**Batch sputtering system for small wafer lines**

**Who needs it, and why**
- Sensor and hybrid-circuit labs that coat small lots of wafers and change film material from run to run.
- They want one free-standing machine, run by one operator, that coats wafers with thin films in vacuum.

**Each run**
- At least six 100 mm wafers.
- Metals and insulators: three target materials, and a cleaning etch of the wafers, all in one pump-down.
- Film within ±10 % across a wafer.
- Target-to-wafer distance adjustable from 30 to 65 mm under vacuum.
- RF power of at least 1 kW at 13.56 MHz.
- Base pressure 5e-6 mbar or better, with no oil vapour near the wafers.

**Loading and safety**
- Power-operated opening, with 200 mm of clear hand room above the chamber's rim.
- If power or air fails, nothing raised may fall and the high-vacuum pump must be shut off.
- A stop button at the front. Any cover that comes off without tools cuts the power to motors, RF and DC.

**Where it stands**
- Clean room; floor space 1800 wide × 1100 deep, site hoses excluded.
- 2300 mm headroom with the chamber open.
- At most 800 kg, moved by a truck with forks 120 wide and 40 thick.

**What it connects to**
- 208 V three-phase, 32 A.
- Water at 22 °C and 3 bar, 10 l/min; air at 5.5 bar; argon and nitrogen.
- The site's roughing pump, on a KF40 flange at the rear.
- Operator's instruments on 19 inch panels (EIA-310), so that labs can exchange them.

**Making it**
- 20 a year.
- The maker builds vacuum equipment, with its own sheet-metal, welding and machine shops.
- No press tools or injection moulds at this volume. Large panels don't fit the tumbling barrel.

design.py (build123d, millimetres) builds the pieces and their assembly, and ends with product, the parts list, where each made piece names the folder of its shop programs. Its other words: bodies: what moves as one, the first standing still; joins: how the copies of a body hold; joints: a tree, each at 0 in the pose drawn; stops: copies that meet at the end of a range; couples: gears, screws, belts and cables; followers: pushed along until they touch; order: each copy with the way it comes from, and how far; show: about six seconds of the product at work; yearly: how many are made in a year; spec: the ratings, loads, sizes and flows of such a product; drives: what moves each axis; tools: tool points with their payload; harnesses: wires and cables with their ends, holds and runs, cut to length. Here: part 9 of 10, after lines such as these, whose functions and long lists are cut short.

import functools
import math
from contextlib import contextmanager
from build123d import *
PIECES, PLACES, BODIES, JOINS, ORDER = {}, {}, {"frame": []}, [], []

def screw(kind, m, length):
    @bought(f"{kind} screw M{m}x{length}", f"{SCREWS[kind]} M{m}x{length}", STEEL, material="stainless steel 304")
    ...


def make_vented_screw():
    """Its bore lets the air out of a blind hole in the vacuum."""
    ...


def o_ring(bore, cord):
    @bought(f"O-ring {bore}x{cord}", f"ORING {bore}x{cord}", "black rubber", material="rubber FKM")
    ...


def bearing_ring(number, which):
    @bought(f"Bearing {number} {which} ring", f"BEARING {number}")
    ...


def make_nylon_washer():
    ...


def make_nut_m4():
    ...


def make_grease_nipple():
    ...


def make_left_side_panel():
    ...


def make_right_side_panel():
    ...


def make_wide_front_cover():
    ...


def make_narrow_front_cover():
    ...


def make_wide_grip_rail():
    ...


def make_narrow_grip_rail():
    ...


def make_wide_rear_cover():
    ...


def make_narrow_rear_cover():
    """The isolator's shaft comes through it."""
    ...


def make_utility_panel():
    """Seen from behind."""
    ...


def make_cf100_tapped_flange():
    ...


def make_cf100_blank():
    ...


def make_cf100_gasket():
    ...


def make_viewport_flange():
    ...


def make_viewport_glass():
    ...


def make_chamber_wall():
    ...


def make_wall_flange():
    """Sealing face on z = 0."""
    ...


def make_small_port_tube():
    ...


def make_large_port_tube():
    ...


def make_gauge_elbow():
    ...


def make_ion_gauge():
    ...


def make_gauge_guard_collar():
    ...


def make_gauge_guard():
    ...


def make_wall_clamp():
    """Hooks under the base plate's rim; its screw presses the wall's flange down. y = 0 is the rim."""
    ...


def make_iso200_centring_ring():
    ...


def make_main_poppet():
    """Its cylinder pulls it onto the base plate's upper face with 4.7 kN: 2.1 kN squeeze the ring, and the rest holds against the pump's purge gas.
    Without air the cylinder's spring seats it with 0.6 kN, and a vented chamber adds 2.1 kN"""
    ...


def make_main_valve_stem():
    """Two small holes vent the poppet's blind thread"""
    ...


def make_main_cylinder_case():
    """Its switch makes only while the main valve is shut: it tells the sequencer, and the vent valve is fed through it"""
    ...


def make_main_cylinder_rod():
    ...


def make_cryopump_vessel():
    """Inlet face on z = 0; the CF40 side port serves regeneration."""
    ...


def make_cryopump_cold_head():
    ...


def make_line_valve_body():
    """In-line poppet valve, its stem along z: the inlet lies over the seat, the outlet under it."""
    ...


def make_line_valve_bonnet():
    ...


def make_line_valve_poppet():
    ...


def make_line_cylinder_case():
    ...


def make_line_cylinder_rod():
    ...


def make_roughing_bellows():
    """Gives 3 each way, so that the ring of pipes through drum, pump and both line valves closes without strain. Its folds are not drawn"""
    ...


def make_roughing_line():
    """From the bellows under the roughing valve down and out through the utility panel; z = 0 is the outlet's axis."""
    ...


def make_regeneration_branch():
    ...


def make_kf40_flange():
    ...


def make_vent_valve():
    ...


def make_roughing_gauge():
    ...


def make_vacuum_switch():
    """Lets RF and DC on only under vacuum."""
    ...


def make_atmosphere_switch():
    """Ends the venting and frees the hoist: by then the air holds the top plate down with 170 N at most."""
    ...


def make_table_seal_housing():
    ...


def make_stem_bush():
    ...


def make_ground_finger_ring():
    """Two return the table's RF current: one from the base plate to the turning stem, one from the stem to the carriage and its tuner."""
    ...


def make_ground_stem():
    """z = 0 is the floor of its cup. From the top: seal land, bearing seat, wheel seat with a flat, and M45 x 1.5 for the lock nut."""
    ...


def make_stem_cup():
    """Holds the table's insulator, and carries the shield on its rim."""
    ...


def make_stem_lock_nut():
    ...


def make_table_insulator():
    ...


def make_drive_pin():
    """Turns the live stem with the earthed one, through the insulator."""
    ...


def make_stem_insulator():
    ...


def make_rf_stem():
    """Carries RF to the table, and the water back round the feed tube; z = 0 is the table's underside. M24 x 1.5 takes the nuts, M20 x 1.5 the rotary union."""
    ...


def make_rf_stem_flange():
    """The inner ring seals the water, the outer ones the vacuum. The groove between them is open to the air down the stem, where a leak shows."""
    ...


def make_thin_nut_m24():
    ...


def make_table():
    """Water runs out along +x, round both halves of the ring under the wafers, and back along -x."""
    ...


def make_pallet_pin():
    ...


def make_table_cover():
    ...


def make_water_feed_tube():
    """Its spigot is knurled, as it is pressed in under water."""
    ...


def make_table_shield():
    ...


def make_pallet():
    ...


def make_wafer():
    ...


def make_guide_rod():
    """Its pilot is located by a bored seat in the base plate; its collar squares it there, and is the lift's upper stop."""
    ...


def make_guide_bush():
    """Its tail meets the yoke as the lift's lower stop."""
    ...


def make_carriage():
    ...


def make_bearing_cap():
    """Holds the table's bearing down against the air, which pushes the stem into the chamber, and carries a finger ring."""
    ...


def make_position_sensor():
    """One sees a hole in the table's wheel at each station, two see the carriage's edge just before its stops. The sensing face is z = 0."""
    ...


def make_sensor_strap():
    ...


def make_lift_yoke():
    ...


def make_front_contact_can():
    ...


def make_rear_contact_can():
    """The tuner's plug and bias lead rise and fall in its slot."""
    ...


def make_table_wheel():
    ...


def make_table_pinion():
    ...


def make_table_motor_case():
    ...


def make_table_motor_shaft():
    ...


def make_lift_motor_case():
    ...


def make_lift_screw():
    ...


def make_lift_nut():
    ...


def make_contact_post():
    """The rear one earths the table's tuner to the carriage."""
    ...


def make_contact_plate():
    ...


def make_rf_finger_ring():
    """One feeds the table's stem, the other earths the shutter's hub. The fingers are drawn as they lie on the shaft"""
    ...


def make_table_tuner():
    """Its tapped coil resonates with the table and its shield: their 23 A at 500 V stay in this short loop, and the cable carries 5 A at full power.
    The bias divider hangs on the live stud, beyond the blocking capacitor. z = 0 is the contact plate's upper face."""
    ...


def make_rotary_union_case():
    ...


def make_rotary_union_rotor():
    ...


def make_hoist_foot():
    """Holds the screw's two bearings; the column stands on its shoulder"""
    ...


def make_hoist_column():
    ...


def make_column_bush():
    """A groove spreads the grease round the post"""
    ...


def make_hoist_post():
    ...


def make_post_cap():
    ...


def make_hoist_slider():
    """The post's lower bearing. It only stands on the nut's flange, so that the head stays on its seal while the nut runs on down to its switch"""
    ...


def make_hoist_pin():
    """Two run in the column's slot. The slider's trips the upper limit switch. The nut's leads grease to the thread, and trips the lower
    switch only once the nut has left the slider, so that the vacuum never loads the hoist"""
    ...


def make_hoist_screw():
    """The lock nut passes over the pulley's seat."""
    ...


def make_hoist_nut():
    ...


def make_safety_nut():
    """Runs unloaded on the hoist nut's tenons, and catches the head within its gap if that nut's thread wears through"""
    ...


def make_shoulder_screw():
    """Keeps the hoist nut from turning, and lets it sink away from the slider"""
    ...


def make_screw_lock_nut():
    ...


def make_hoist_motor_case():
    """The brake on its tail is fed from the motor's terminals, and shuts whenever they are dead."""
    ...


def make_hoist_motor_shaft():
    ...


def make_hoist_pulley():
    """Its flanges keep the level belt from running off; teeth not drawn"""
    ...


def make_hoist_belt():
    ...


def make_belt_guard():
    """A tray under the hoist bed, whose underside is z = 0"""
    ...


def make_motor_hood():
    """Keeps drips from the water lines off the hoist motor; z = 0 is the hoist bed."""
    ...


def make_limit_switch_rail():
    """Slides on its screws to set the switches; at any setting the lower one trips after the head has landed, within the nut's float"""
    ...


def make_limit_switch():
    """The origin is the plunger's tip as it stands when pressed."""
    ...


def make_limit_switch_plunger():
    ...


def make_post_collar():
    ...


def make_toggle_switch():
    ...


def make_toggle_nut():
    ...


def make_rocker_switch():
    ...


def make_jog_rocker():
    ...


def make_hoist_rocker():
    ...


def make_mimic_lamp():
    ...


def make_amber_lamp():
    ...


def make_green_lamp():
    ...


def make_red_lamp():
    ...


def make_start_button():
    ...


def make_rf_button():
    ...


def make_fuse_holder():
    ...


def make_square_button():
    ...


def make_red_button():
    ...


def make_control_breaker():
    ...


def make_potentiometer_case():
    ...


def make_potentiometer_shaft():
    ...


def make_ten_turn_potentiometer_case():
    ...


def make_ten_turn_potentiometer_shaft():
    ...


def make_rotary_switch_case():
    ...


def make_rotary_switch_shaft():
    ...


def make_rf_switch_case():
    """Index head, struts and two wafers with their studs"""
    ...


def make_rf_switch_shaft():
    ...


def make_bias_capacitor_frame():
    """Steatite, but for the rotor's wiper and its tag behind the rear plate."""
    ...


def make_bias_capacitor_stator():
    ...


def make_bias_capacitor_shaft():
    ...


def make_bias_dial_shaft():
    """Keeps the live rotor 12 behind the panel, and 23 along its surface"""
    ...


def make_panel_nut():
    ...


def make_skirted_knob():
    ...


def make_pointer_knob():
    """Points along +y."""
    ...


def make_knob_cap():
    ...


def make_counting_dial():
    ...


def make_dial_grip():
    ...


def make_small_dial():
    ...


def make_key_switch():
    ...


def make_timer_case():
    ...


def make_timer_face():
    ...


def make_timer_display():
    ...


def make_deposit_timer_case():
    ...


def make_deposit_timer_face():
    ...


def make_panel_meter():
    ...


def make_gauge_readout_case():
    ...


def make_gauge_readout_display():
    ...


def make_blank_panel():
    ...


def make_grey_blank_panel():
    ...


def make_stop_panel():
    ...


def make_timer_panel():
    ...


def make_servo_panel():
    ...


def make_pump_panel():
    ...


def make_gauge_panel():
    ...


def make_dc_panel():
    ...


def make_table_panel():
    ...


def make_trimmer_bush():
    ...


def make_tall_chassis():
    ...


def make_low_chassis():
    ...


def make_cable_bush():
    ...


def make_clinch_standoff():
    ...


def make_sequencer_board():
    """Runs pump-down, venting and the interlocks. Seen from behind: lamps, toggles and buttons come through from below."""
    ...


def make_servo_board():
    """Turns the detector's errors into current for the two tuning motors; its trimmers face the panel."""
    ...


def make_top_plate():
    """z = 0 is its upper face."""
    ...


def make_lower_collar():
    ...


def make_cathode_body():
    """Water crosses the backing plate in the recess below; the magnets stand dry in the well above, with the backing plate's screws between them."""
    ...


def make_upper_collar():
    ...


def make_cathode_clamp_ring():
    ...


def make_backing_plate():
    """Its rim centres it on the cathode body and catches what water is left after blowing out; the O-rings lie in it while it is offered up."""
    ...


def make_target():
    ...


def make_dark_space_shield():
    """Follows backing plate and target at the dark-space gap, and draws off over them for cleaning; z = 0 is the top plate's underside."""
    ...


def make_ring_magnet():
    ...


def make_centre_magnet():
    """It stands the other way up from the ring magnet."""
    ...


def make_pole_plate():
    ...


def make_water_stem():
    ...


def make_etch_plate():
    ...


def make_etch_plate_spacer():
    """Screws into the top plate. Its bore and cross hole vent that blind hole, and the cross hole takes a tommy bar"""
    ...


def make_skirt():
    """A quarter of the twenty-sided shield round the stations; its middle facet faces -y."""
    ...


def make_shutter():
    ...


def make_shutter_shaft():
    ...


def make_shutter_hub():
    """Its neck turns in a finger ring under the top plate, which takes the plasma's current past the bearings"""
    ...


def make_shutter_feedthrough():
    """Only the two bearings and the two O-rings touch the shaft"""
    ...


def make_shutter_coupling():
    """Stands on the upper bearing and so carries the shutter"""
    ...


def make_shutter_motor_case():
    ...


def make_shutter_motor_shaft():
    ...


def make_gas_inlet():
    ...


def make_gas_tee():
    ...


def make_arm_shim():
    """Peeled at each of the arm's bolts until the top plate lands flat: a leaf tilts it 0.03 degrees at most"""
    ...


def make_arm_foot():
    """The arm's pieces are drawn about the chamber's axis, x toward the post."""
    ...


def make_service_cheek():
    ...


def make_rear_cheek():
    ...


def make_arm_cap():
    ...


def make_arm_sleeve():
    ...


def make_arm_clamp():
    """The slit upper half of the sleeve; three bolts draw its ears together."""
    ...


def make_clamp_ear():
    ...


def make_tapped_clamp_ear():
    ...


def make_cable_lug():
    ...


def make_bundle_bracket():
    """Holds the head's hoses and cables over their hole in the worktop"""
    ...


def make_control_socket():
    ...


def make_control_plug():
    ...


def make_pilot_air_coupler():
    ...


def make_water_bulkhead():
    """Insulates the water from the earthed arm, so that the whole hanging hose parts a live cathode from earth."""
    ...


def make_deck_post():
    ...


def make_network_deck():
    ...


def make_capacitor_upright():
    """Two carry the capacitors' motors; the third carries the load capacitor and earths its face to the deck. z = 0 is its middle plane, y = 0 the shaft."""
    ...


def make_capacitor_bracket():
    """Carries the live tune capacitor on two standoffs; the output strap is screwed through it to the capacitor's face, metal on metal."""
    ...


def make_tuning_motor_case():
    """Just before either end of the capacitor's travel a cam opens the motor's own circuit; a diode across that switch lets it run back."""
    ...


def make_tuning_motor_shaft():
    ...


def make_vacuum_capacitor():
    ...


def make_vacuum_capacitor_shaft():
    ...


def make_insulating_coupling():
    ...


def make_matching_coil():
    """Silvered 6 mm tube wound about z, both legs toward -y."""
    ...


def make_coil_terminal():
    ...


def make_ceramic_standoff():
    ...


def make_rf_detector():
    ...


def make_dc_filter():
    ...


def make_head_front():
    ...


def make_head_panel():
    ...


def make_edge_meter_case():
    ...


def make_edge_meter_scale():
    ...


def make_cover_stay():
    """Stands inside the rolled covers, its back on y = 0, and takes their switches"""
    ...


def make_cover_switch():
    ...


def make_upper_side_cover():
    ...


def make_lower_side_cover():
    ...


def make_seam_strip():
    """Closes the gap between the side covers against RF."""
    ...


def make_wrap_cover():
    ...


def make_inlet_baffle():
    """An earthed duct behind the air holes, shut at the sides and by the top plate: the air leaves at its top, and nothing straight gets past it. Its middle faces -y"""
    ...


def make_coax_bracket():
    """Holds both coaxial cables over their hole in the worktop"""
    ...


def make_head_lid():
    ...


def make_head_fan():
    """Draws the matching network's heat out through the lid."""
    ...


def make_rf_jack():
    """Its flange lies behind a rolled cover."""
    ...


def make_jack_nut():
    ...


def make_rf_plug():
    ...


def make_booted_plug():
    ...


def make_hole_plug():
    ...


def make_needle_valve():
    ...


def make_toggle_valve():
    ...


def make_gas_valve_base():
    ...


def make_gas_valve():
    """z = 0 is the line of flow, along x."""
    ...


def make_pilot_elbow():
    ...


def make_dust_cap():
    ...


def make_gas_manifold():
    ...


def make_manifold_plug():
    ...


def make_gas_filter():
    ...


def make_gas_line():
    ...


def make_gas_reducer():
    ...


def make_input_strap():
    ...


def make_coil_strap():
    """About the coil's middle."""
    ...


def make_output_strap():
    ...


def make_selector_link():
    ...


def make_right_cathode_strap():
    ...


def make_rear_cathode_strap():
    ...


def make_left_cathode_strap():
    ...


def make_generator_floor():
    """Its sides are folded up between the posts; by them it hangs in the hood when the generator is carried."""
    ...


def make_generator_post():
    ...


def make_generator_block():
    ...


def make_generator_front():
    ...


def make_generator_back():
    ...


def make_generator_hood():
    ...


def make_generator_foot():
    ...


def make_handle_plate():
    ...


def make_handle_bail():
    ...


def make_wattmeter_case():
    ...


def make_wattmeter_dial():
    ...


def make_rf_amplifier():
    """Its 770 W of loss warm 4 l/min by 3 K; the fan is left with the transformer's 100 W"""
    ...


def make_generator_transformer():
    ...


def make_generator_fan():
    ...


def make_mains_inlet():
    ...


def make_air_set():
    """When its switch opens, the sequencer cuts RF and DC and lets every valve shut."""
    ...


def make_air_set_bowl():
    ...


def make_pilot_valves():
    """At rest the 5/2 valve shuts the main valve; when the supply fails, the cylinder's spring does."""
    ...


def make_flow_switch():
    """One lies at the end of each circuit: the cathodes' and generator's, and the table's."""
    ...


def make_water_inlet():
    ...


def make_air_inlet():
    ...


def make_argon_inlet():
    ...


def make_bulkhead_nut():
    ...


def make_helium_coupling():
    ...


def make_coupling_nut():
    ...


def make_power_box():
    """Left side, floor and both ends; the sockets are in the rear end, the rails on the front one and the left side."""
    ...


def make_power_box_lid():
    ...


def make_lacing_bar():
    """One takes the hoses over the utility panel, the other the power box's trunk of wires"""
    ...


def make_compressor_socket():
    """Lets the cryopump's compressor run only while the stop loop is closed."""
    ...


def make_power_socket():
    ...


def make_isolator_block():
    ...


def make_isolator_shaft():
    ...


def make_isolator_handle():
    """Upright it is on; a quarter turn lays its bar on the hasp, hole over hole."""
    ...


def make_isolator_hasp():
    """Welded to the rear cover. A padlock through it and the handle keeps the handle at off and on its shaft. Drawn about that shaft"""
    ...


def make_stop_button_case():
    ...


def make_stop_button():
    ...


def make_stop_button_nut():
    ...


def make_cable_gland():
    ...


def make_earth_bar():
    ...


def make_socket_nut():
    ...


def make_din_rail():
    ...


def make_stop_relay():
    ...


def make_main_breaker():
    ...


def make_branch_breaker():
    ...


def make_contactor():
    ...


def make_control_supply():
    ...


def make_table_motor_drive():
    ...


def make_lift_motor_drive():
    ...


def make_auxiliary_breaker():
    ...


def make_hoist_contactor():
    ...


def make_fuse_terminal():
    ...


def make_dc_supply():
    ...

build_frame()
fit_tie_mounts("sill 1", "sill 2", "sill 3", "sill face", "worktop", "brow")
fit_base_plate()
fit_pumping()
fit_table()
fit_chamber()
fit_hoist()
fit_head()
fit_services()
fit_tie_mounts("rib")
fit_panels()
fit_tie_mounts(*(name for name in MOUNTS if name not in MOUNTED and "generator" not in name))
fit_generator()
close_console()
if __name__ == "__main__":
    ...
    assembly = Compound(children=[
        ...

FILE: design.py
        *[at * make_main_cylinder_case() for at in PLACES["Main cylinder case"]],  # Main cylinder case
        *[at * make_main_cylinder_rod() for at in PLACES["Main cylinder rod"]],  # Main cylinder rod
        *[at * screw("Cap", 8, 25)() for at in PLACES["Cap screw M8x25"]],  # Cap screw M8x25
        *[at * make_main_poppet() for at in PLACES["Main poppet"]],  # Main poppet
        *[at * make_main_valve_stem() for at in PLACES["Main valve stem"]],  # Main valve stem
        *[at * make_line_valve_body() for at in PLACES["Line valve body"]],  # Line valve body
        *[at * make_line_valve_bonnet() for at in PLACES["Line valve bonnet"]],  # Line valve bonnet
        *[at * o_ring(12, 2.5)() for at in PLACES["O-ring 12x2.5"]],  # O-ring 12x2.5
        *[at * o_ring(55, 2.5)() for at in PLACES["O-ring 55x2.5"]],  # O-ring 55x2.5
        *[at * make_line_cylinder_case() for at in PLACES["Line cylinder case"]],  # Line cylinder case
        *[at * make_line_cylinder_rod() for at in PLACES["Line cylinder rod"]],  # Line cylinder rod
        *[at * make_line_valve_poppet() for at in PLACES["Line valve poppet"]],  # Line valve poppet
        *[at * o_ring(37, 3)() for at in PLACES["O-ring 37x3"]],  # O-ring 37x3
        *[at * screw("Cap", 5, 80)() for at in PLACES["Cap screw M5x80"]],  # Cap screw M5x80
        *[at * make_cryopump_vessel() for at in PLACES["Cryopump vessel"]],  # Cryopump vessel
        *[at * make_cryopump_cold_head() for at in PLACES["Cryopump cold head"]],  # Cryopump cold head
        *[at * make_iso200_centring_ring() for at in PLACES["ISO200 centring ring"]],  # ISO200 centring ring
        *[at * make_roughing_line() for at in PLACES["Roughing line"]],  # Roughing line
        *[at * make_roughing_bellows() for at in PLACES["Roughing bellows"]],  # Roughing bellows
        *[at * make_regeneration_branch() for at in PLACES["Regeneration branch"]],  # Regeneration branch
        *[at * make_kf40_flange() for at in PLACES["KF40 flange"]],  # KF40 flange
        *[at * make_vent_valve() for at in PLACES["Vent valve"]],  # Vent valve
        *[at * make_vacuum_switch() for at in PLACES["Vacuum switch"]],  # Vacuum switch
        *[at * make_atmosphere_switch() for at in PLACES["Atmosphere switch"]],  # Atmosphere switch

        *[at * make_roughing_gauge() for at in PLACES["Roughing gauge"]],  # Roughing gauge
        *[at * make_table_seal_housing() for at in PLACES["Table seal housing"]],  # Table seal housing
        *[at * make_stem_bush() for at in PLACES["Stem bush"]],  # Stem bush
        *[at * o_ring(50, 4)() for at in PLACES["O-ring 50x4"]],  # O-ring 50x4
        *[at * o_ring(70, 4)() for at in PLACES["O-ring 70x4"]],  # O-ring 70x4
        *[at * make_ground_finger_ring() for at in PLACES["Ground finger ring"]],  # Ground finger ring
        *[at * screw("Pan", 4, 12)() for at in PLACES["Pan screw M4x12"]],  # Pan screw M4x12
        *[at * make_guide_rod() for at in PLACES["Guide rod"]],  # Guide rod
        *[at * make_carriage() for at in PLACES["Carriage"]],  # Carriage
        *[at * make_guide_bush() for at in PLACES["Guide bush"]],  # Guide bush
        *[at * bearing_ring(6009, "outer")() for at in PLACES["Bearing 6009 outer ring"]],  # Bearing 6009 outer ring
        *[at * bearing_ring(6009, "inner")() for at in PLACES["Bearing 6009 inner ring"]],  # Bearing 6009 inner ring
        *[at * make_bearing_cap() for at in PLACES["Bearing cap"]],  # Bearing cap
        *[at * screw("Cap", 5, 16)() for at in PLACES["Cap screw M5x16"]],  # Cap screw M5x16
        *[at * screw("Pan", 4, 8)() for at in PLACES["Pan screw M4x8"]],  # Pan screw M4x8
        *[at * make_position_sensor() for at in PLACES["Position sensor"]],  # Position sensor
        *[at * make_grease_nipple() for at in PLACES["Grease nipple"]],  # Grease nipple
        *[at * make_table_motor_case() for at in PLACES["Table motor case"]],  # Table motor case
        *[at * make_table_motor_shaft() for at in PLACES["Table motor shaft"]],  # Table motor shaft
        *[at * make_table_pinion() for at in PLACES["Table pinion"]],  # Table pinion
        *[at * screw("Set", 4, 8)() for at in PLACES["Set screw M4x8"]],  # Set screw M4x8
        *[at * make_lift_nut() for at in PLACES["Lift nut"]],  # Lift nut
        *[at * screw("Pan", 4, 20)() for at in PLACES["Pan screw M4x20"]],  # Pan screw M4x20
        *[at * make_contact_post() for at in PLACES["Contact post"]],  # Contact post
        *[at * screw("Cap", 6, 45)() for at in PLACES["Cap screw M6x45"]],  # Cap screw M6x45
        *[at * make_ground_stem() for at in PLACES["Ground stem"]],  # Ground stem
        *[at * make_stem_cup() for at in PLACES["Stem cup"]],  # Stem cup
        *[at * make_table_insulator() for at in PLACES["Table insulator"]],  # Table insulator
        *[at * make_drive_pin() for at in PLACES["Drive pin"]],  # Drive pin
        *[at * make_table_shield() for at in PLACES["Table shield"]],  # Table shield
        *[at * screw("Flat", 3, 10)() for at in PLACES["Flat screw M3x10"]],  # Flat screw M3x10
        *[at * make_rf_stem() for at in PLACES["RF stem"]],  # RF stem
        *[at * make_rf_stem_flange() for at in PLACES["RF stem flange"]],  # RF stem flange
        *[at * make_stem_insulator() for at in PLACES["Stem insulator"]],  # Stem insulator
        *[at * make_thin_nut_m24() for at in PLACES["Thin nut M24"]],  # Thin nut M24
        *[at * make_table_cover() for at in PLACES["Table cover"]],  # Table cover
        *[at * make_table() for at in PLACES["Table"]],  # Table
        *[at * make_water_feed_tube() for at in PLACES["Water feed tube"]],  # Water feed tube
        *[at * make_pallet_pin() for at in PLACES["Pallet pin"]],  # Pallet pin
        *[at * screw("Cap", 6, 20)() for at in PLACES["Cap screw M6x20"]],  # Cap screw M6x20
        *[at * make_table_wheel() for at in PLACES["Table wheel"]],  # Table wheel
        *[at * screw("Set", 6, 12)() for at in PLACES["Set screw M6x12"]],  # Set screw M6x12
        *[at * make_stem_lock_nut() for at in PLACES["Stem lock nut"]],  # Stem lock nut
        *[at * make_lift_yoke() for at in PLACES["Lift yoke"]],  # Lift yoke
        *[at * make_lift_motor_case() for at in PLACES["Lift motor case"]],  # Lift motor case
        *[at * make_lift_screw() for at in PLACES["Lift screw"]],  # Lift screw
        *[at * make_contact_plate() for at in PLACES["Contact plate"]],  # Contact plate
        *[at * make_rf_finger_ring() for at in PLACES["RF finger ring"]],  # RF finger ring
        *[at * make_rotary_union_case() for at in PLACES["Rotary union case"]],  # Rotary union case
        *[at * make_rotary_union_rotor() for at in PLACES["Rotary union rotor"]],  # Rotary union rotor
        *[at * make_table_tuner() for at in PLACES["Table tuner"]],  # Table tuner
        *[at * make_nut_m4() for at in PLACES["Nut M4"]],  # Nut M4
        *[at * make_rear_contact_can() for at in PLACES["Rear contact can"]],  # Rear contact can
        *[at * make_rf_plug() for at in PLACES["RF plug"]],  # RF plug
        *[at * make_sensor_strap() for at in PLACES["Sensor strap"]],  # Sensor strap
        *[at * make_pallet() for at in PLACES["Pallet"]],  # Pallet
        *[at * make_wafer() for at in PLACES["Wafer"]],  # Wafer
        *[at * make_chamber_wall() for at in PLACES["Chamber wall"]],  # Chamber wall
        *[at * make_wall_flange() for at in PLACES["Wall flange"]],  # Wall flange
        *[at * make_small_port_tube() for at in PLACES["Small port tube"]],  # Small port tube
        *[at * make_large_port_tube() for at in PLACES["Large port tube"]],  # Large port tube
        *[at * make_cf100_tapped_flange() for at in PLACES["CF100 tapped flange"]],  # CF100 tapped flange
        *[at * make_gauge_elbow() for at in PLACES["Gauge elbow"]],  # Gauge elbow
        *[at * o_ring(652, 6)() for at in PLACES["O-ring 652x6"]],  # O-ring 652x6
        *[at * make_wall_clamp() for at in PLACES["Wall clamp"]],  # Wall clamp
        *[at * screw("Hex", 6, 16)() for at in PLACES["Hex screw M6x16"]],  # Hex screw M6x16
        *[at * make_cf100_gasket() for at in PLACES["CF100 gasket"]],  # CF100 gasket
        *[at * make_viewport_flange() for at in PLACES["Viewport flange"]],  # Viewport flange
        *[at * make_viewport_glass() for at in PLACES["Viewport glass"]],  # Viewport glass
        *[at * screw("Hex", 8, 40)() for at in PLACES["Hex screw M8x40"]],  # Hex screw M8x40
        *[at * make_cf100_blank() for at in PLACES["CF100 blank"]],  # CF100 blank
        *[at * make_ion_gauge() for at in PLACES["Ion gauge"]],  # Ion gauge
        *[at * make_gauge_guard_collar() for at in PLACES["Gauge guard collar"]],  # Gauge guard collar
        *[at * make_gauge_guard() for at in PLACES["Gauge guard"]],  # Gauge guard
        *[at * make_hoist_foot() for at in PLACES["Hoist foot"]],  # Hoist foot
        *[at * bearing_ring(6204, "outer")() for at in PLACES["Bearing 6204 outer ring"]],  # Bearing 6204 outer ring
        *[at * bearing_ring(6204, "inner")() for at in PLACES["Bearing 6204 inner ring"]],  # Bearing 6204 inner ring
        *[at * make_hoist_screw() for at in PLACES["Hoist screw"]],  # Hoist screw
        *[at * make_screw_lock_nut() for at in PLACES["Screw lock nut"]],  # Screw lock nut
        *[at * make_hoist_motor_case() for at in PLACES["Hoist motor case"]],  # Hoist motor case
        *[at * make_hoist_motor_shaft() for at in PLACES["Hoist motor shaft"]],  # Hoist motor shaft
        *[at * make_hoist_pulley() for at in PLACES["Hoist pulley"]],  # Hoist pulley
        *[at * make_hoist_belt() for at in PLACES["Hoist belt"]],  # Hoist belt
        *[at * make_belt_guard() for at in PLACES["Belt guard"]],  # Belt guard
        *[at * make_motor_hood() for at in PLACES["Motor hood"]],  # Motor hood
        *[at * make_hoist_column() for at in PLACES["Hoist column"]],  # Hoist column
        *[at * make_hoist_slider() for at in PLACES["Hoist slider"]],  # Hoist slider
        *[at * make_hoist_nut() for at in PLACES["Hoist nut"]],  # Hoist nut
        *[at * make_safety_nut() for at in PLACES["Safety nut"]],  # Safety nut
        *[at * make_shoulder_screw() for at in PLACES["Shoulder screw"]],  # Shoulder screw
        *[at * make_hoist_post() for at in PLACES["Hoist post"]],  # Hoist post
        *[at * screw("Flat", 6, 16)() for at in PLACES["Flat screw M6x16"]],  # Flat screw M6x16
        *[at * make_post_cap() for at in PLACES["Post cap"]],  # Post cap
        *[at * make_hoist_pin() for at in PLACES["Hoist pin"]],  # Hoist pin
        *[at * make_column_bush() for at in PLACES["Column bush"]],  # Column bush
        *[at * make_limit_switch_rail() for at in PLACES["Limit switch rail"]],  # Limit switch rail
        *[at * make_limit_switch_plunger() for at in PLACES["Limit switch plunger"]],  # Limit switch plunger
        *[at * make_limit_switch() for at in PLACES["Limit switch"]],  # Limit switch
        *[at * make_post_collar() for at in PLACES["Post collar"]],  # Post collar
        *[at * screw("Set", 10, 12)() for at in PLACES["Set screw M10x12"]],  # Set screw M10x12
        *[at * make_top_plate() for at in PLACES["Top plate"]],  # Top plate
        *[at * o_ring(196, 4)() for at in PLACES["O-ring 196x4"]],  # O-ring 196x4
        *[at * make_lower_collar() for at in PLACES["Lower collar"]],  # Lower collar
        *[at * make_cathode_body() for at in PLACES["Cathode body"]],  # Cathode body
        *[at * make_ring_magnet() for at in PLACES["Ring magnet"]],  # Ring magnet
        *[at * make_centre_magnet() for at in PLACES["Centre magnet"]],  # Centre magnet
        *[at * make_pole_plate() for at in PLACES["Pole plate"]],  # Pole plate
        *[at * make_water_stem() for at in PLACES["Water stem"]],  # Water stem
        *[at * make_upper_collar() for at in PLACES["Upper collar"]],  # Upper collar
        *[at * make_cathode_clamp_ring() for at in PLACES["Cathode clamp ring"]],  # Cathode clamp ring
        *[at * make_backing_plate() for at in PLACES["Backing plate"]],  # Backing plate
        *[at * make_target() for at in PLACES["Target"]],  # Target
        *[at * o_ring(120, 3)() for at in PLACES["O-ring 120x3"]],  # O-ring 120x3
        *[at * make_dark_space_shield() for at in PLACES["Dark space shield"]],  # Dark space shield
        *[at * make_gas_tee() for at in PLACES["Gas tee"]],  # Gas tee
        *[at * make_etch_plate_spacer() for at in PLACES["Etch plate spacer"]],  # Etch plate spacer
        *[at * make_etch_plate() for at in PLACES["Etch plate"]],  # Etch plate
        *[at * make_vented_screw() for at in PLACES["Vented screw"]],  # Vented screw
        *[at * make_skirt() for at in PLACES["Skirt"]],  # Skirt
        *[at * make_shutter_feedthrough() for at in PLACES["Shutter feedthrough"]],  # Shutter feedthrough
        *[at * bearing_ring(6001, "outer")() for at in PLACES["Bearing 6001 outer ring"]],  # Bearing 6001 outer ring
        *[at * bearing_ring(6001, "inner")() for at in PLACES["Bearing 6001 inner ring"]],  # Bearing 6001 inner ring
        *[at * make_shutter_shaft() for at in PLACES["Shutter shaft"]],  # Shutter shaft
        *[at * make_shutter_hub() for at in PLACES["Shutter hub"]],  # Shutter hub
        *[at * make_shutter_coupling() for at in PLACES["Shutter coupling"]],  # Shutter coupling
        *[at * make_shutter() for at in PLACES["Shutter"]],  # Shutter
        *[at * make_arm_shim() for at in PLACES["Arm shim"]],  # Arm shim
        *[at * make_arm_foot() for at in PLACES["Arm foot"]],  # Arm foot
        *[at * make_service_cheek() for at in PLACES["Service cheek"]],  # Service cheek
        *[at * make_rear_cheek() for at in PLACES["Rear cheek"]],  # Rear cheek
        *[at * make_arm_sleeve() for at in PLACES["Arm sleeve"]],  # Arm sleeve
        *[at * make_arm_clamp() for at in PLACES["Arm clamp"]],  # Arm clamp
        *[at * make_clamp_ear() for at in PLACES["Clamp ear"]],  # Clamp ear
        *[at * make_tapped_clamp_ear() for at in PLACES["Tapped clamp ear"]],  # Tapped clamp ear
        *[at * make_arm_cap() for at in PLACES["Arm cap"]],  # Arm cap
        *[at * make_cable_lug() for at in PLACES["Cable lug"]],  # Cable lug
        *[at * make_bundle_bracket() for at in PLACES["Bundle bracket"]],  # Bundle bracket
        *[at * screw("Hex", 12, 40)() for at in PLACES["Hex screw M12x40"]],  # Hex screw M12x40
        *[at * make_control_socket() for at in PLACES["Control socket"]],  # Control socket
        *[at * make_gas_inlet() for at in PLACES["Gas inlet"]],  # Gas inlet
        *[at * make_water_bulkhead() for at in PLACES["Water bulkhead"]],  # Water bulkhead
        *[at * make_pilot_air_coupler() for at in PLACES["Pilot air coupler"]],  # Pilot air coupler
        *[at * make_deck_post() for at in PLACES["Deck post"]],  # Deck post
        *[at * make_network_deck() for at in PLACES["Network deck"]],  # Network deck
        *[at * make_shutter_motor_case() for at in PLACES["Shutter motor case"]],  # Shutter motor case
        *[at * make_shutter_motor_shaft() for at in PLACES["Shutter motor shaft"]],  # Shutter motor shaft
        *[at * make_capacitor_upright() for at in PLACES["Capacitor upright"]],  # Capacitor upright
        *[at * make_vacuum_capacitor() for at in PLACES["Vacuum capacitor"]],  # Vacuum capacitor
        *[at * make_vacuum_capacitor_shaft() for at in PLACES["Vacuum capacitor shaft"]],  # Vacuum capacitor shaft
        *[at * make_insulating_coupling() for at in PLACES["Insulating coupling"]],  # Insulating coupling
        *[at * make_tuning_motor_case() for at in PLACES["Tuning motor case"]],  # Tuning motor case
        *[at * make_tuning_motor_shaft() for at in PLACES["Tuning motor shaft"]],  # Tuning motor shaft
        *[at * make_ceramic_standoff() for at in PLACES["Ceramic standoff"]],  # Ceramic standoff
        *[at * make_capacitor_bracket() for at in PLACES["Capacitor bracket"]],  # Capacitor bracket
        *[at * make_output_strap() for at in PLACES["Output strap"]],  # Output strap
        *[at * make_rf_detector() for at in PLACES["RF detector"]],  # RF detector
        *[at * make_dc_filter() for at in PLACES["DC filter"]],  # DC filter
        *[at * make_coil_strap() for at in PLACES["Coil strap"]],  # Coil strap
        *[at * make_input_strap() for at in PLACES["Input strap"]],  # Input strap
        *[at * make_coil_terminal() for at in PLACES["Coil terminal"]],  # Coil terminal
        *[at * make_matching_coil() for at in PLACES["Matching coil"]],  # Matching coil
        *[at * make_left_cathode_strap() for at in PLACES["Left cathode strap"]],  # Left cathode strap
        *[at * make_right_cathode_strap() for at in PLACES["Right cathode strap"]],  # Right cathode strap
        *[at * make_rear_cathode_strap() for at in PLACES["Rear cathode strap"]],  # Rear cathode strap
        *[at * make_head_front() for at in PLACES["Head front"]],  # Head front
        *[at * make_needle_valve() for at in PLACES["Needle valve"]],  # Needle valve
        *[at * make_toggle_valve() for at in PLACES["Toggle valve"]],  # Toggle valve
        *[at * make_head_panel() for at in PLACES["Head panel"]],  # Head panel
        *[at * make_jog_rocker() for at in PLACES["Jog rocker"]],  # Jog rocker
        *[at * make_amber_lamp() for at in PLACES["Amber lamp"]],  # Amber lamp
        *[at * make_rf_button() for at in PLACES["RF button"]],  # RF button
        *[at * make_edge_meter_case() for at in PLACES["Edge meter case"]],  # Edge meter case
        *[at * make_edge_meter_scale() for at in PLACES["Edge meter scale"]],  # Edge meter scale
        *[at * make_rf_switch_case() for at in PLACES["RF switch case"]],  # RF switch case
        *[at * make_rf_switch_shaft() for at in PLACES["RF switch shaft"]],  # RF switch shaft
        *[at * make_panel_nut() for at in PLACES["Panel nut"]],  # Panel nut
        *[at * make_pointer_knob() for at in PLACES["Pointer knob"]],  # Pointer knob
        *[at * make_knob_cap() for at in PLACES["Knob cap"]],  # Knob cap
        *[at * make_bias_capacitor_frame() for at in PLACES["Bias capacitor frame"]],  # Bias capacitor frame
        *[at * make_bias_capacitor_shaft() for at in PLACES["Bias capacitor shaft"]],  # Bias capacitor shaft
        *[at * make_bias_capacitor_stator() for at in PLACES["Bias capacitor stator"]],  # Bias capacitor stator
        *[at * make_bias_dial_shaft() for at in PLACES["Bias dial shaft"]],  # Bias dial shaft
        *[at * make_counting_dial() for at in PLACES["Counting dial"]],  # Counting dial
        *[at * make_dial_grip() for at in PLACES["Dial grip"]],  # Dial grip
        *[at * make_rotary_switch_case() for at in PLACES["Rotary switch case"]],  # Rotary switch case
        *[at * make_rotary_switch_shaft() for at in PLACES["Rotary switch shaft"]],  # Rotary switch shaft
        *[at * make_skirted_knob() for at in PLACES["Skirted knob"]],  # Skirted knob
        *[at * make_potentiometer_case() for at in PLACES["Potentiometer case"]],  # Potentiometer case
        *[at * make_potentiometer_shaft() for at in PLACES["Potentiometer shaft"]],  # Potentiometer shaft
        *[at * make_selector_link() for at in PLACES["Selector link"]],  # Selector link
        *[at * make_cover_stay() for at in PLACES["Cover stay"]],  # Cover stay
        *[at * make_cover_switch() for at in PLACES["Cover switch"]],  # Cover switch
        *[at * make_wrap_cover() for at in PLACES["Wrap cover"]],  # Wrap cover
        *[at * make_coax_bracket() for at in PLACES["Coax bracket"]],  # Coax bracket
        *[at * make_inlet_baffle() for at in PLACES["Inlet baffle"]],  # Inlet baffle
        *[at * make_rf_jack() for at in PLACES["RF jack"]],  # RF jack
        *[at * make_jack_nut() for at in PLACES["Jack nut"]],  # Jack nut
        *[at * make_booted_plug() for at in PLACES["Booted plug"]],  # Booted plug
        *[at * make_lower_side_cover() for at in PLACES["Lower side cover"]],  # Lower side cover
        *[at * make_seam_strip() for at in PLACES["Seam strip"]],  # Seam strip
        *[at * make_upper_side_cover() for at in PLACES["Upper side cover"]],  # Upper side cover
        *[at * make_hole_plug() for at in PLACES["Hole plug"]],  # Hole plug
        *[at * make_head_lid() for at in PLACES["Head lid"]],  # Head lid
        *[at * make_gas_manifold() for at in PLACES["Gas manifold"]],  # Gas manifold
        *[at * make_gas_valve() for at in PLACES["Gas valve"]],  # Gas valve
        *[at * make_gas_filter() for at in PLACES["Gas filter"]],  # Gas filter
        *[at * make_gas_line() for at in PLACES["Gas line"]],  # Gas line
        *[at * make_manifold_plug() for at in PLACES["Manifold plug"]],  # Manifold plug
        *[at * make_gas_valve_base() for at in PLACES["Gas valve base"]],  # Gas valve base
        *[at * make_dust_cap() for at in PLACES["Dust cap"]],  # Dust cap
        *[at * make_gas_reducer() for at in PLACES["Gas reducer"]],  # Gas reducer
        *[at * make_pilot_elbow() for at in PLACES["Pilot elbow"]],  # Pilot elbow
        *[at * make_head_fan() for at in PLACES["Head fan"]],  # Head fan
        *[at * make_control_plug() for at in PLACES["Control plug"]],  # Control plug
        *[at * make_lacing_bar() for at in PLACES["Lacing bar"]],  # Lacing bar
        *[at * make_air_set() for at in PLACES["Air set"]],  # Air set
        *[at * make_pilot_valves() for at in PLACES["Pilot valves"]],  # Pilot valves
        *[at * make_flow_switch() for at in PLACES["Flow switch"]],  # Flow switch
        *[at * make_air_set_bowl() for at in PLACES["Air set bowl"]],  # Air set bowl
        *[at * make_utility_panel() for at in PLACES["Utility panel"]],  # Utility panel
        *[at * make_water_inlet() for at in PLACES["Water inlet"]],  # Water inlet
        *[at * make_bulkhead_nut() for at in PLACES["Bulkhead nut"]],  # Bulkhead nut
        *[at * make_air_inlet() for at in PLACES["Air inlet"]],  # Air inlet
        *[at * make_argon_inlet() for at in PLACES["Argon inlet"]],  # Argon inlet
        *[at * make_helium_coupling() for at in PLACES["Helium coupling"]],  # Helium coupling
        *[at * make_coupling_nut() for at in PLACES["Coupling nut"]],  # Coupling nut
        *[at * make_power_socket() for at in PLACES["Power socket"]],  # Power socket
        *[at * make_compressor_socket() for at in PLACES["Compressor socket"]],  # Compressor socket
        *[at * make_socket_nut() for at in PLACES["Socket nut"]],  # Socket nut
        *[at * make_cable_gland() for at in PLACES["Cable gland"]],  # Cable gland
        *[at * make_dc_supply() for at in PLACES["DC supply"]],  # DC supply
        *[at * make_power_box() for at in PLACES["Power box"]],  # Power box
        *[at * make_isolator_block() for at in PLACES["Isolator block"]],  # Isolator block
        *[at * make_isolator_shaft() for at in PLACES["Isolator shaft"]],  # Isolator shaft
        *[at * make_din_rail() for at in PLACES["DIN rail"]],  # DIN rail
        *[at * make_control_supply() for at in PLACES["Control supply"]],  # Control supply
        *[at * make_contactor() for at in PLACES["Contactor"]],  # Contactor
        *[at * make_table_motor_drive() for at in PLACES["Table motor drive"]],  # Table motor drive
        *[at * make_lift_motor_drive() for at in PLACES["Lift motor drive"]],  # Lift motor drive
        *[at * make_main_breaker() for at in PLACES["Main breaker"]],  # Main breaker
        *[at * make_branch_breaker() for at in PLACES["Branch breaker"]],  # Branch breaker
        *[at * make_stop_relay() for at in PLACES["Stop relay"]],  # Stop relay
        *[at * make_auxiliary_breaker() for at in PLACES["Auxiliary breaker"]],  # Auxiliary breaker
        *[at * make_hoist_contactor() for at in PLACES["Hoist contactor"]],  # Hoist contactor
        *[at * make_fuse_terminal() for at in PLACES["Fuse terminal"]],  # Fuse terminal
        *[at * make_earth_bar() for at in PLACES["Earth bar"]],  # Earth bar
        *[at * make_power_box_lid() for at in PLACES["Power box lid"]],  # Power box lid
        *[at * make_grey_blank_panel() for at in PLACES["Grey blank panel"]],  # Grey blank panel
        *[at * make_nylon_washer() for at in PLACES["Nylon washer M5"]],  # Nylon washer M5
        *[at * make_blank_panel() for at in PLACES["Blank panel"]],  # Blank panel
        *[at * make_stop_panel() for at in PLACES["Stop panel"]],  # Stop panel
        *[at * make_stop_button_case() for at in PLACES["Stop button case"]],  # Stop button case
        *[at * make_stop_button() for at in PLACES["Stop button"]],  # Stop button
        *[at * make_stop_button_nut() for at in PLACES["Stop button nut"]],  # Stop button nut
        *[at * make_timer_panel() for at in PLACES["Timer panel"]],  # Timer panel
        *[at * make_timer_case() for at in PLACES["Timer case"]],  # Timer case
        *[at * make_timer_face() for at in PLACES["Timer face"]],  # Timer face
        *[at * make_timer_display() for at in PLACES["Timer display"]],  # Timer display
        *[at * make_start_button() for at in PLACES["Start button"]],  # Start button
        *[at * make_toggle_switch() for at in PLACES["Toggle switch"]],  # Toggle switch
        *[at * make_toggle_nut() for at in PLACES["Toggle nut"]],  # Toggle nut
        *[at * make_tall_chassis() for at in PLACES["Tall chassis"]],  # Tall chassis
        *[at * make_cable_bush() for at in PLACES["Cable bush"]],  # Cable bush
        *[at * make_servo_panel() for at in PLACES["Servo panel"]],  # Servo panel
        *[at * make_rocker_switch() for at in PLACES["Rocker switch"]],  # Rocker switch
        *[at * make_trimmer_bush() for at in PLACES["Trimmer bush"]],  # Trimmer bush
        *[at * make_clinch_standoff() for at in PLACES["Clinch standoff"]],  # Clinch standoff
        *[at * make_servo_board() for at in PLACES["Servo board"]],  # Servo board
        *[at * make_low_chassis() for at in PLACES["Low chassis"]],  # Low chassis
        *[at * make_pump_panel() for at in PLACES["Pump panel"]],  # Pump panel
        *[at * make_mimic_lamp() for at in PLACES["Mimic lamp"]],  # Mimic lamp
        *[at * make_square_button() for at in PLACES["Square button"]],  # Square button
        *[at * make_key_switch() for at in PLACES["Key switch"]],  # Key switch
        *[at * make_hoist_rocker() for at in PLACES["Hoist rocker"]],  # Hoist rocker
        *[at * make_sequencer_board() for at in PLACES["Sequencer board"]],  # Sequencer board
        *[at * make_gauge_panel() for at in PLACES["Gauge panel"]],  # Gauge panel
        *[at * make_gauge_readout_case() for at in PLACES["Gauge readout case"]],  # Gauge readout case
        *[at * make_gauge_readout_display() for at in PLACES["Gauge readout display"]],  # Gauge readout display
        *[at * make_dc_panel() for at in PLACES["DC panel"]],  # DC panel
        *[at * make_panel_meter() for at in PLACES["Panel meter"]],  # Panel meter
        *[at * make_red_button() for at in PLACES["Red button"]],  # Red button
        *[at * make_deposit_timer_case() for at in PLACES["Deposit timer case"]],  # Deposit timer case
        *[at * make_deposit_timer_face() for at in PLACES["Deposit timer face"]],  # Deposit timer face
        *[at * make_ten_turn_potentiometer_case() for at in PLACES["Ten-turn potentiometer case"]],  # Ten-turn potentiometer case
        *[at * make_ten_turn_potentiometer_shaft() for at in PLACES["Ten-turn potentiometer shaft"]],  # Ten-turn potentiometer shaft
        *[at * make_small_dial() for at in PLACES["Small dial"]],  # Small dial
        *[at * make_table_panel() for at in PLACES["Table panel"]],  # Table panel
        *[at * make_generator_floor() for at in PLACES["Generator floor"]],  # Generator floor
        *[at * make_generator_post() for at in PLACES["Generator post"]],  # Generator post
        *[at * make_generator_block() for at in PLACES["Generator block"]],  # Generator block
        *[at * make_generator_foot() for at in PLACES["Generator foot"]],  # Generator foot
        *[at * make_rf_amplifier() for at in PLACES["RF amplifier"]],  # RF amplifier
        *[at * make_generator_transformer() for at in PLACES["Generator transformer"]],  # Generator transformer
        *[at * make_generator_front() for at in PLACES["Generator front"]],  # Generator front
        *[at * make_control_breaker() for at in PLACES["Control breaker"]],  # Control breaker
        *[at * make_fuse_holder() for at in PLACES["Fuse holder"]],  # Fuse holder
        *[at * make_wattmeter_case() for at in PLACES["Wattmeter case"]],  # Wattmeter case
        *[at * make_wattmeter_dial() for at in PLACES["Wattmeter dial"]],  # Wattmeter dial

        *[at * make_green_lamp() for at in PLACES["Green lamp"]],  # Green lamp
        *[at * make_red_lamp() for at in PLACES["Red lamp"]],  # Red lamp
        *[at * make_generator_back() for at in PLACES["Generator back"]],  # Generator back
        *[at * make_generator_fan() for at in PLACES["Generator fan"]],  # Generator fan
        *[at * make_mains_inlet() for at in PLACES["Mains inlet"]],  # Mains inlet
        *[at * make_generator_hood() for at in PLACES["Generator hood"]],  # Generator hood
        *[at * make_handle_plate() for at in PLACES["Handle plate"]],  # Handle plate
        *[at * make_handle_bail() for at in PLACES["Handle bail"]],  # Handle bail
        *[at * make_front_contact_can() for at in PLACES["Front contact can"]],  # Front contact can
        *[at * make_left_side_panel() for at in PLACES["Left side panel"]],  # Left side panel
        *[at * make_right_side_panel() for at in PLACES["Right side panel"]],  # Right side panel
        *[at * make_wide_rear_cover() for at in PLACES["Wide rear cover"]],  # Wide rear cover
        *[at * make_narrow_rear_cover() for at in PLACES["Narrow rear cover"]],  # Narrow rear cover
        *[at * make_isolator_hasp() for at in PLACES["Isolator hasp"]],  # Isolator hasp
        *[at * make_isolator_handle() for at in PLACES["Isolator handle"]],  # Isolator handle
        *[at * make_wide_front_cover() for at in PLACES["Wide front cover"]],  # Wide front cover
        *[at * make_wide_grip_rail() for at in PLACES["Wide grip rail"]],  # Wide grip rail
        *[at * make_narrow_front_cover() for at in PLACES["Narrow front cover"]],  # Narrow front cover
        *[at * make_narrow_grip_rail() for at in PLACES["Narrow grip rail"]],  # Narrow grip rail
    ])
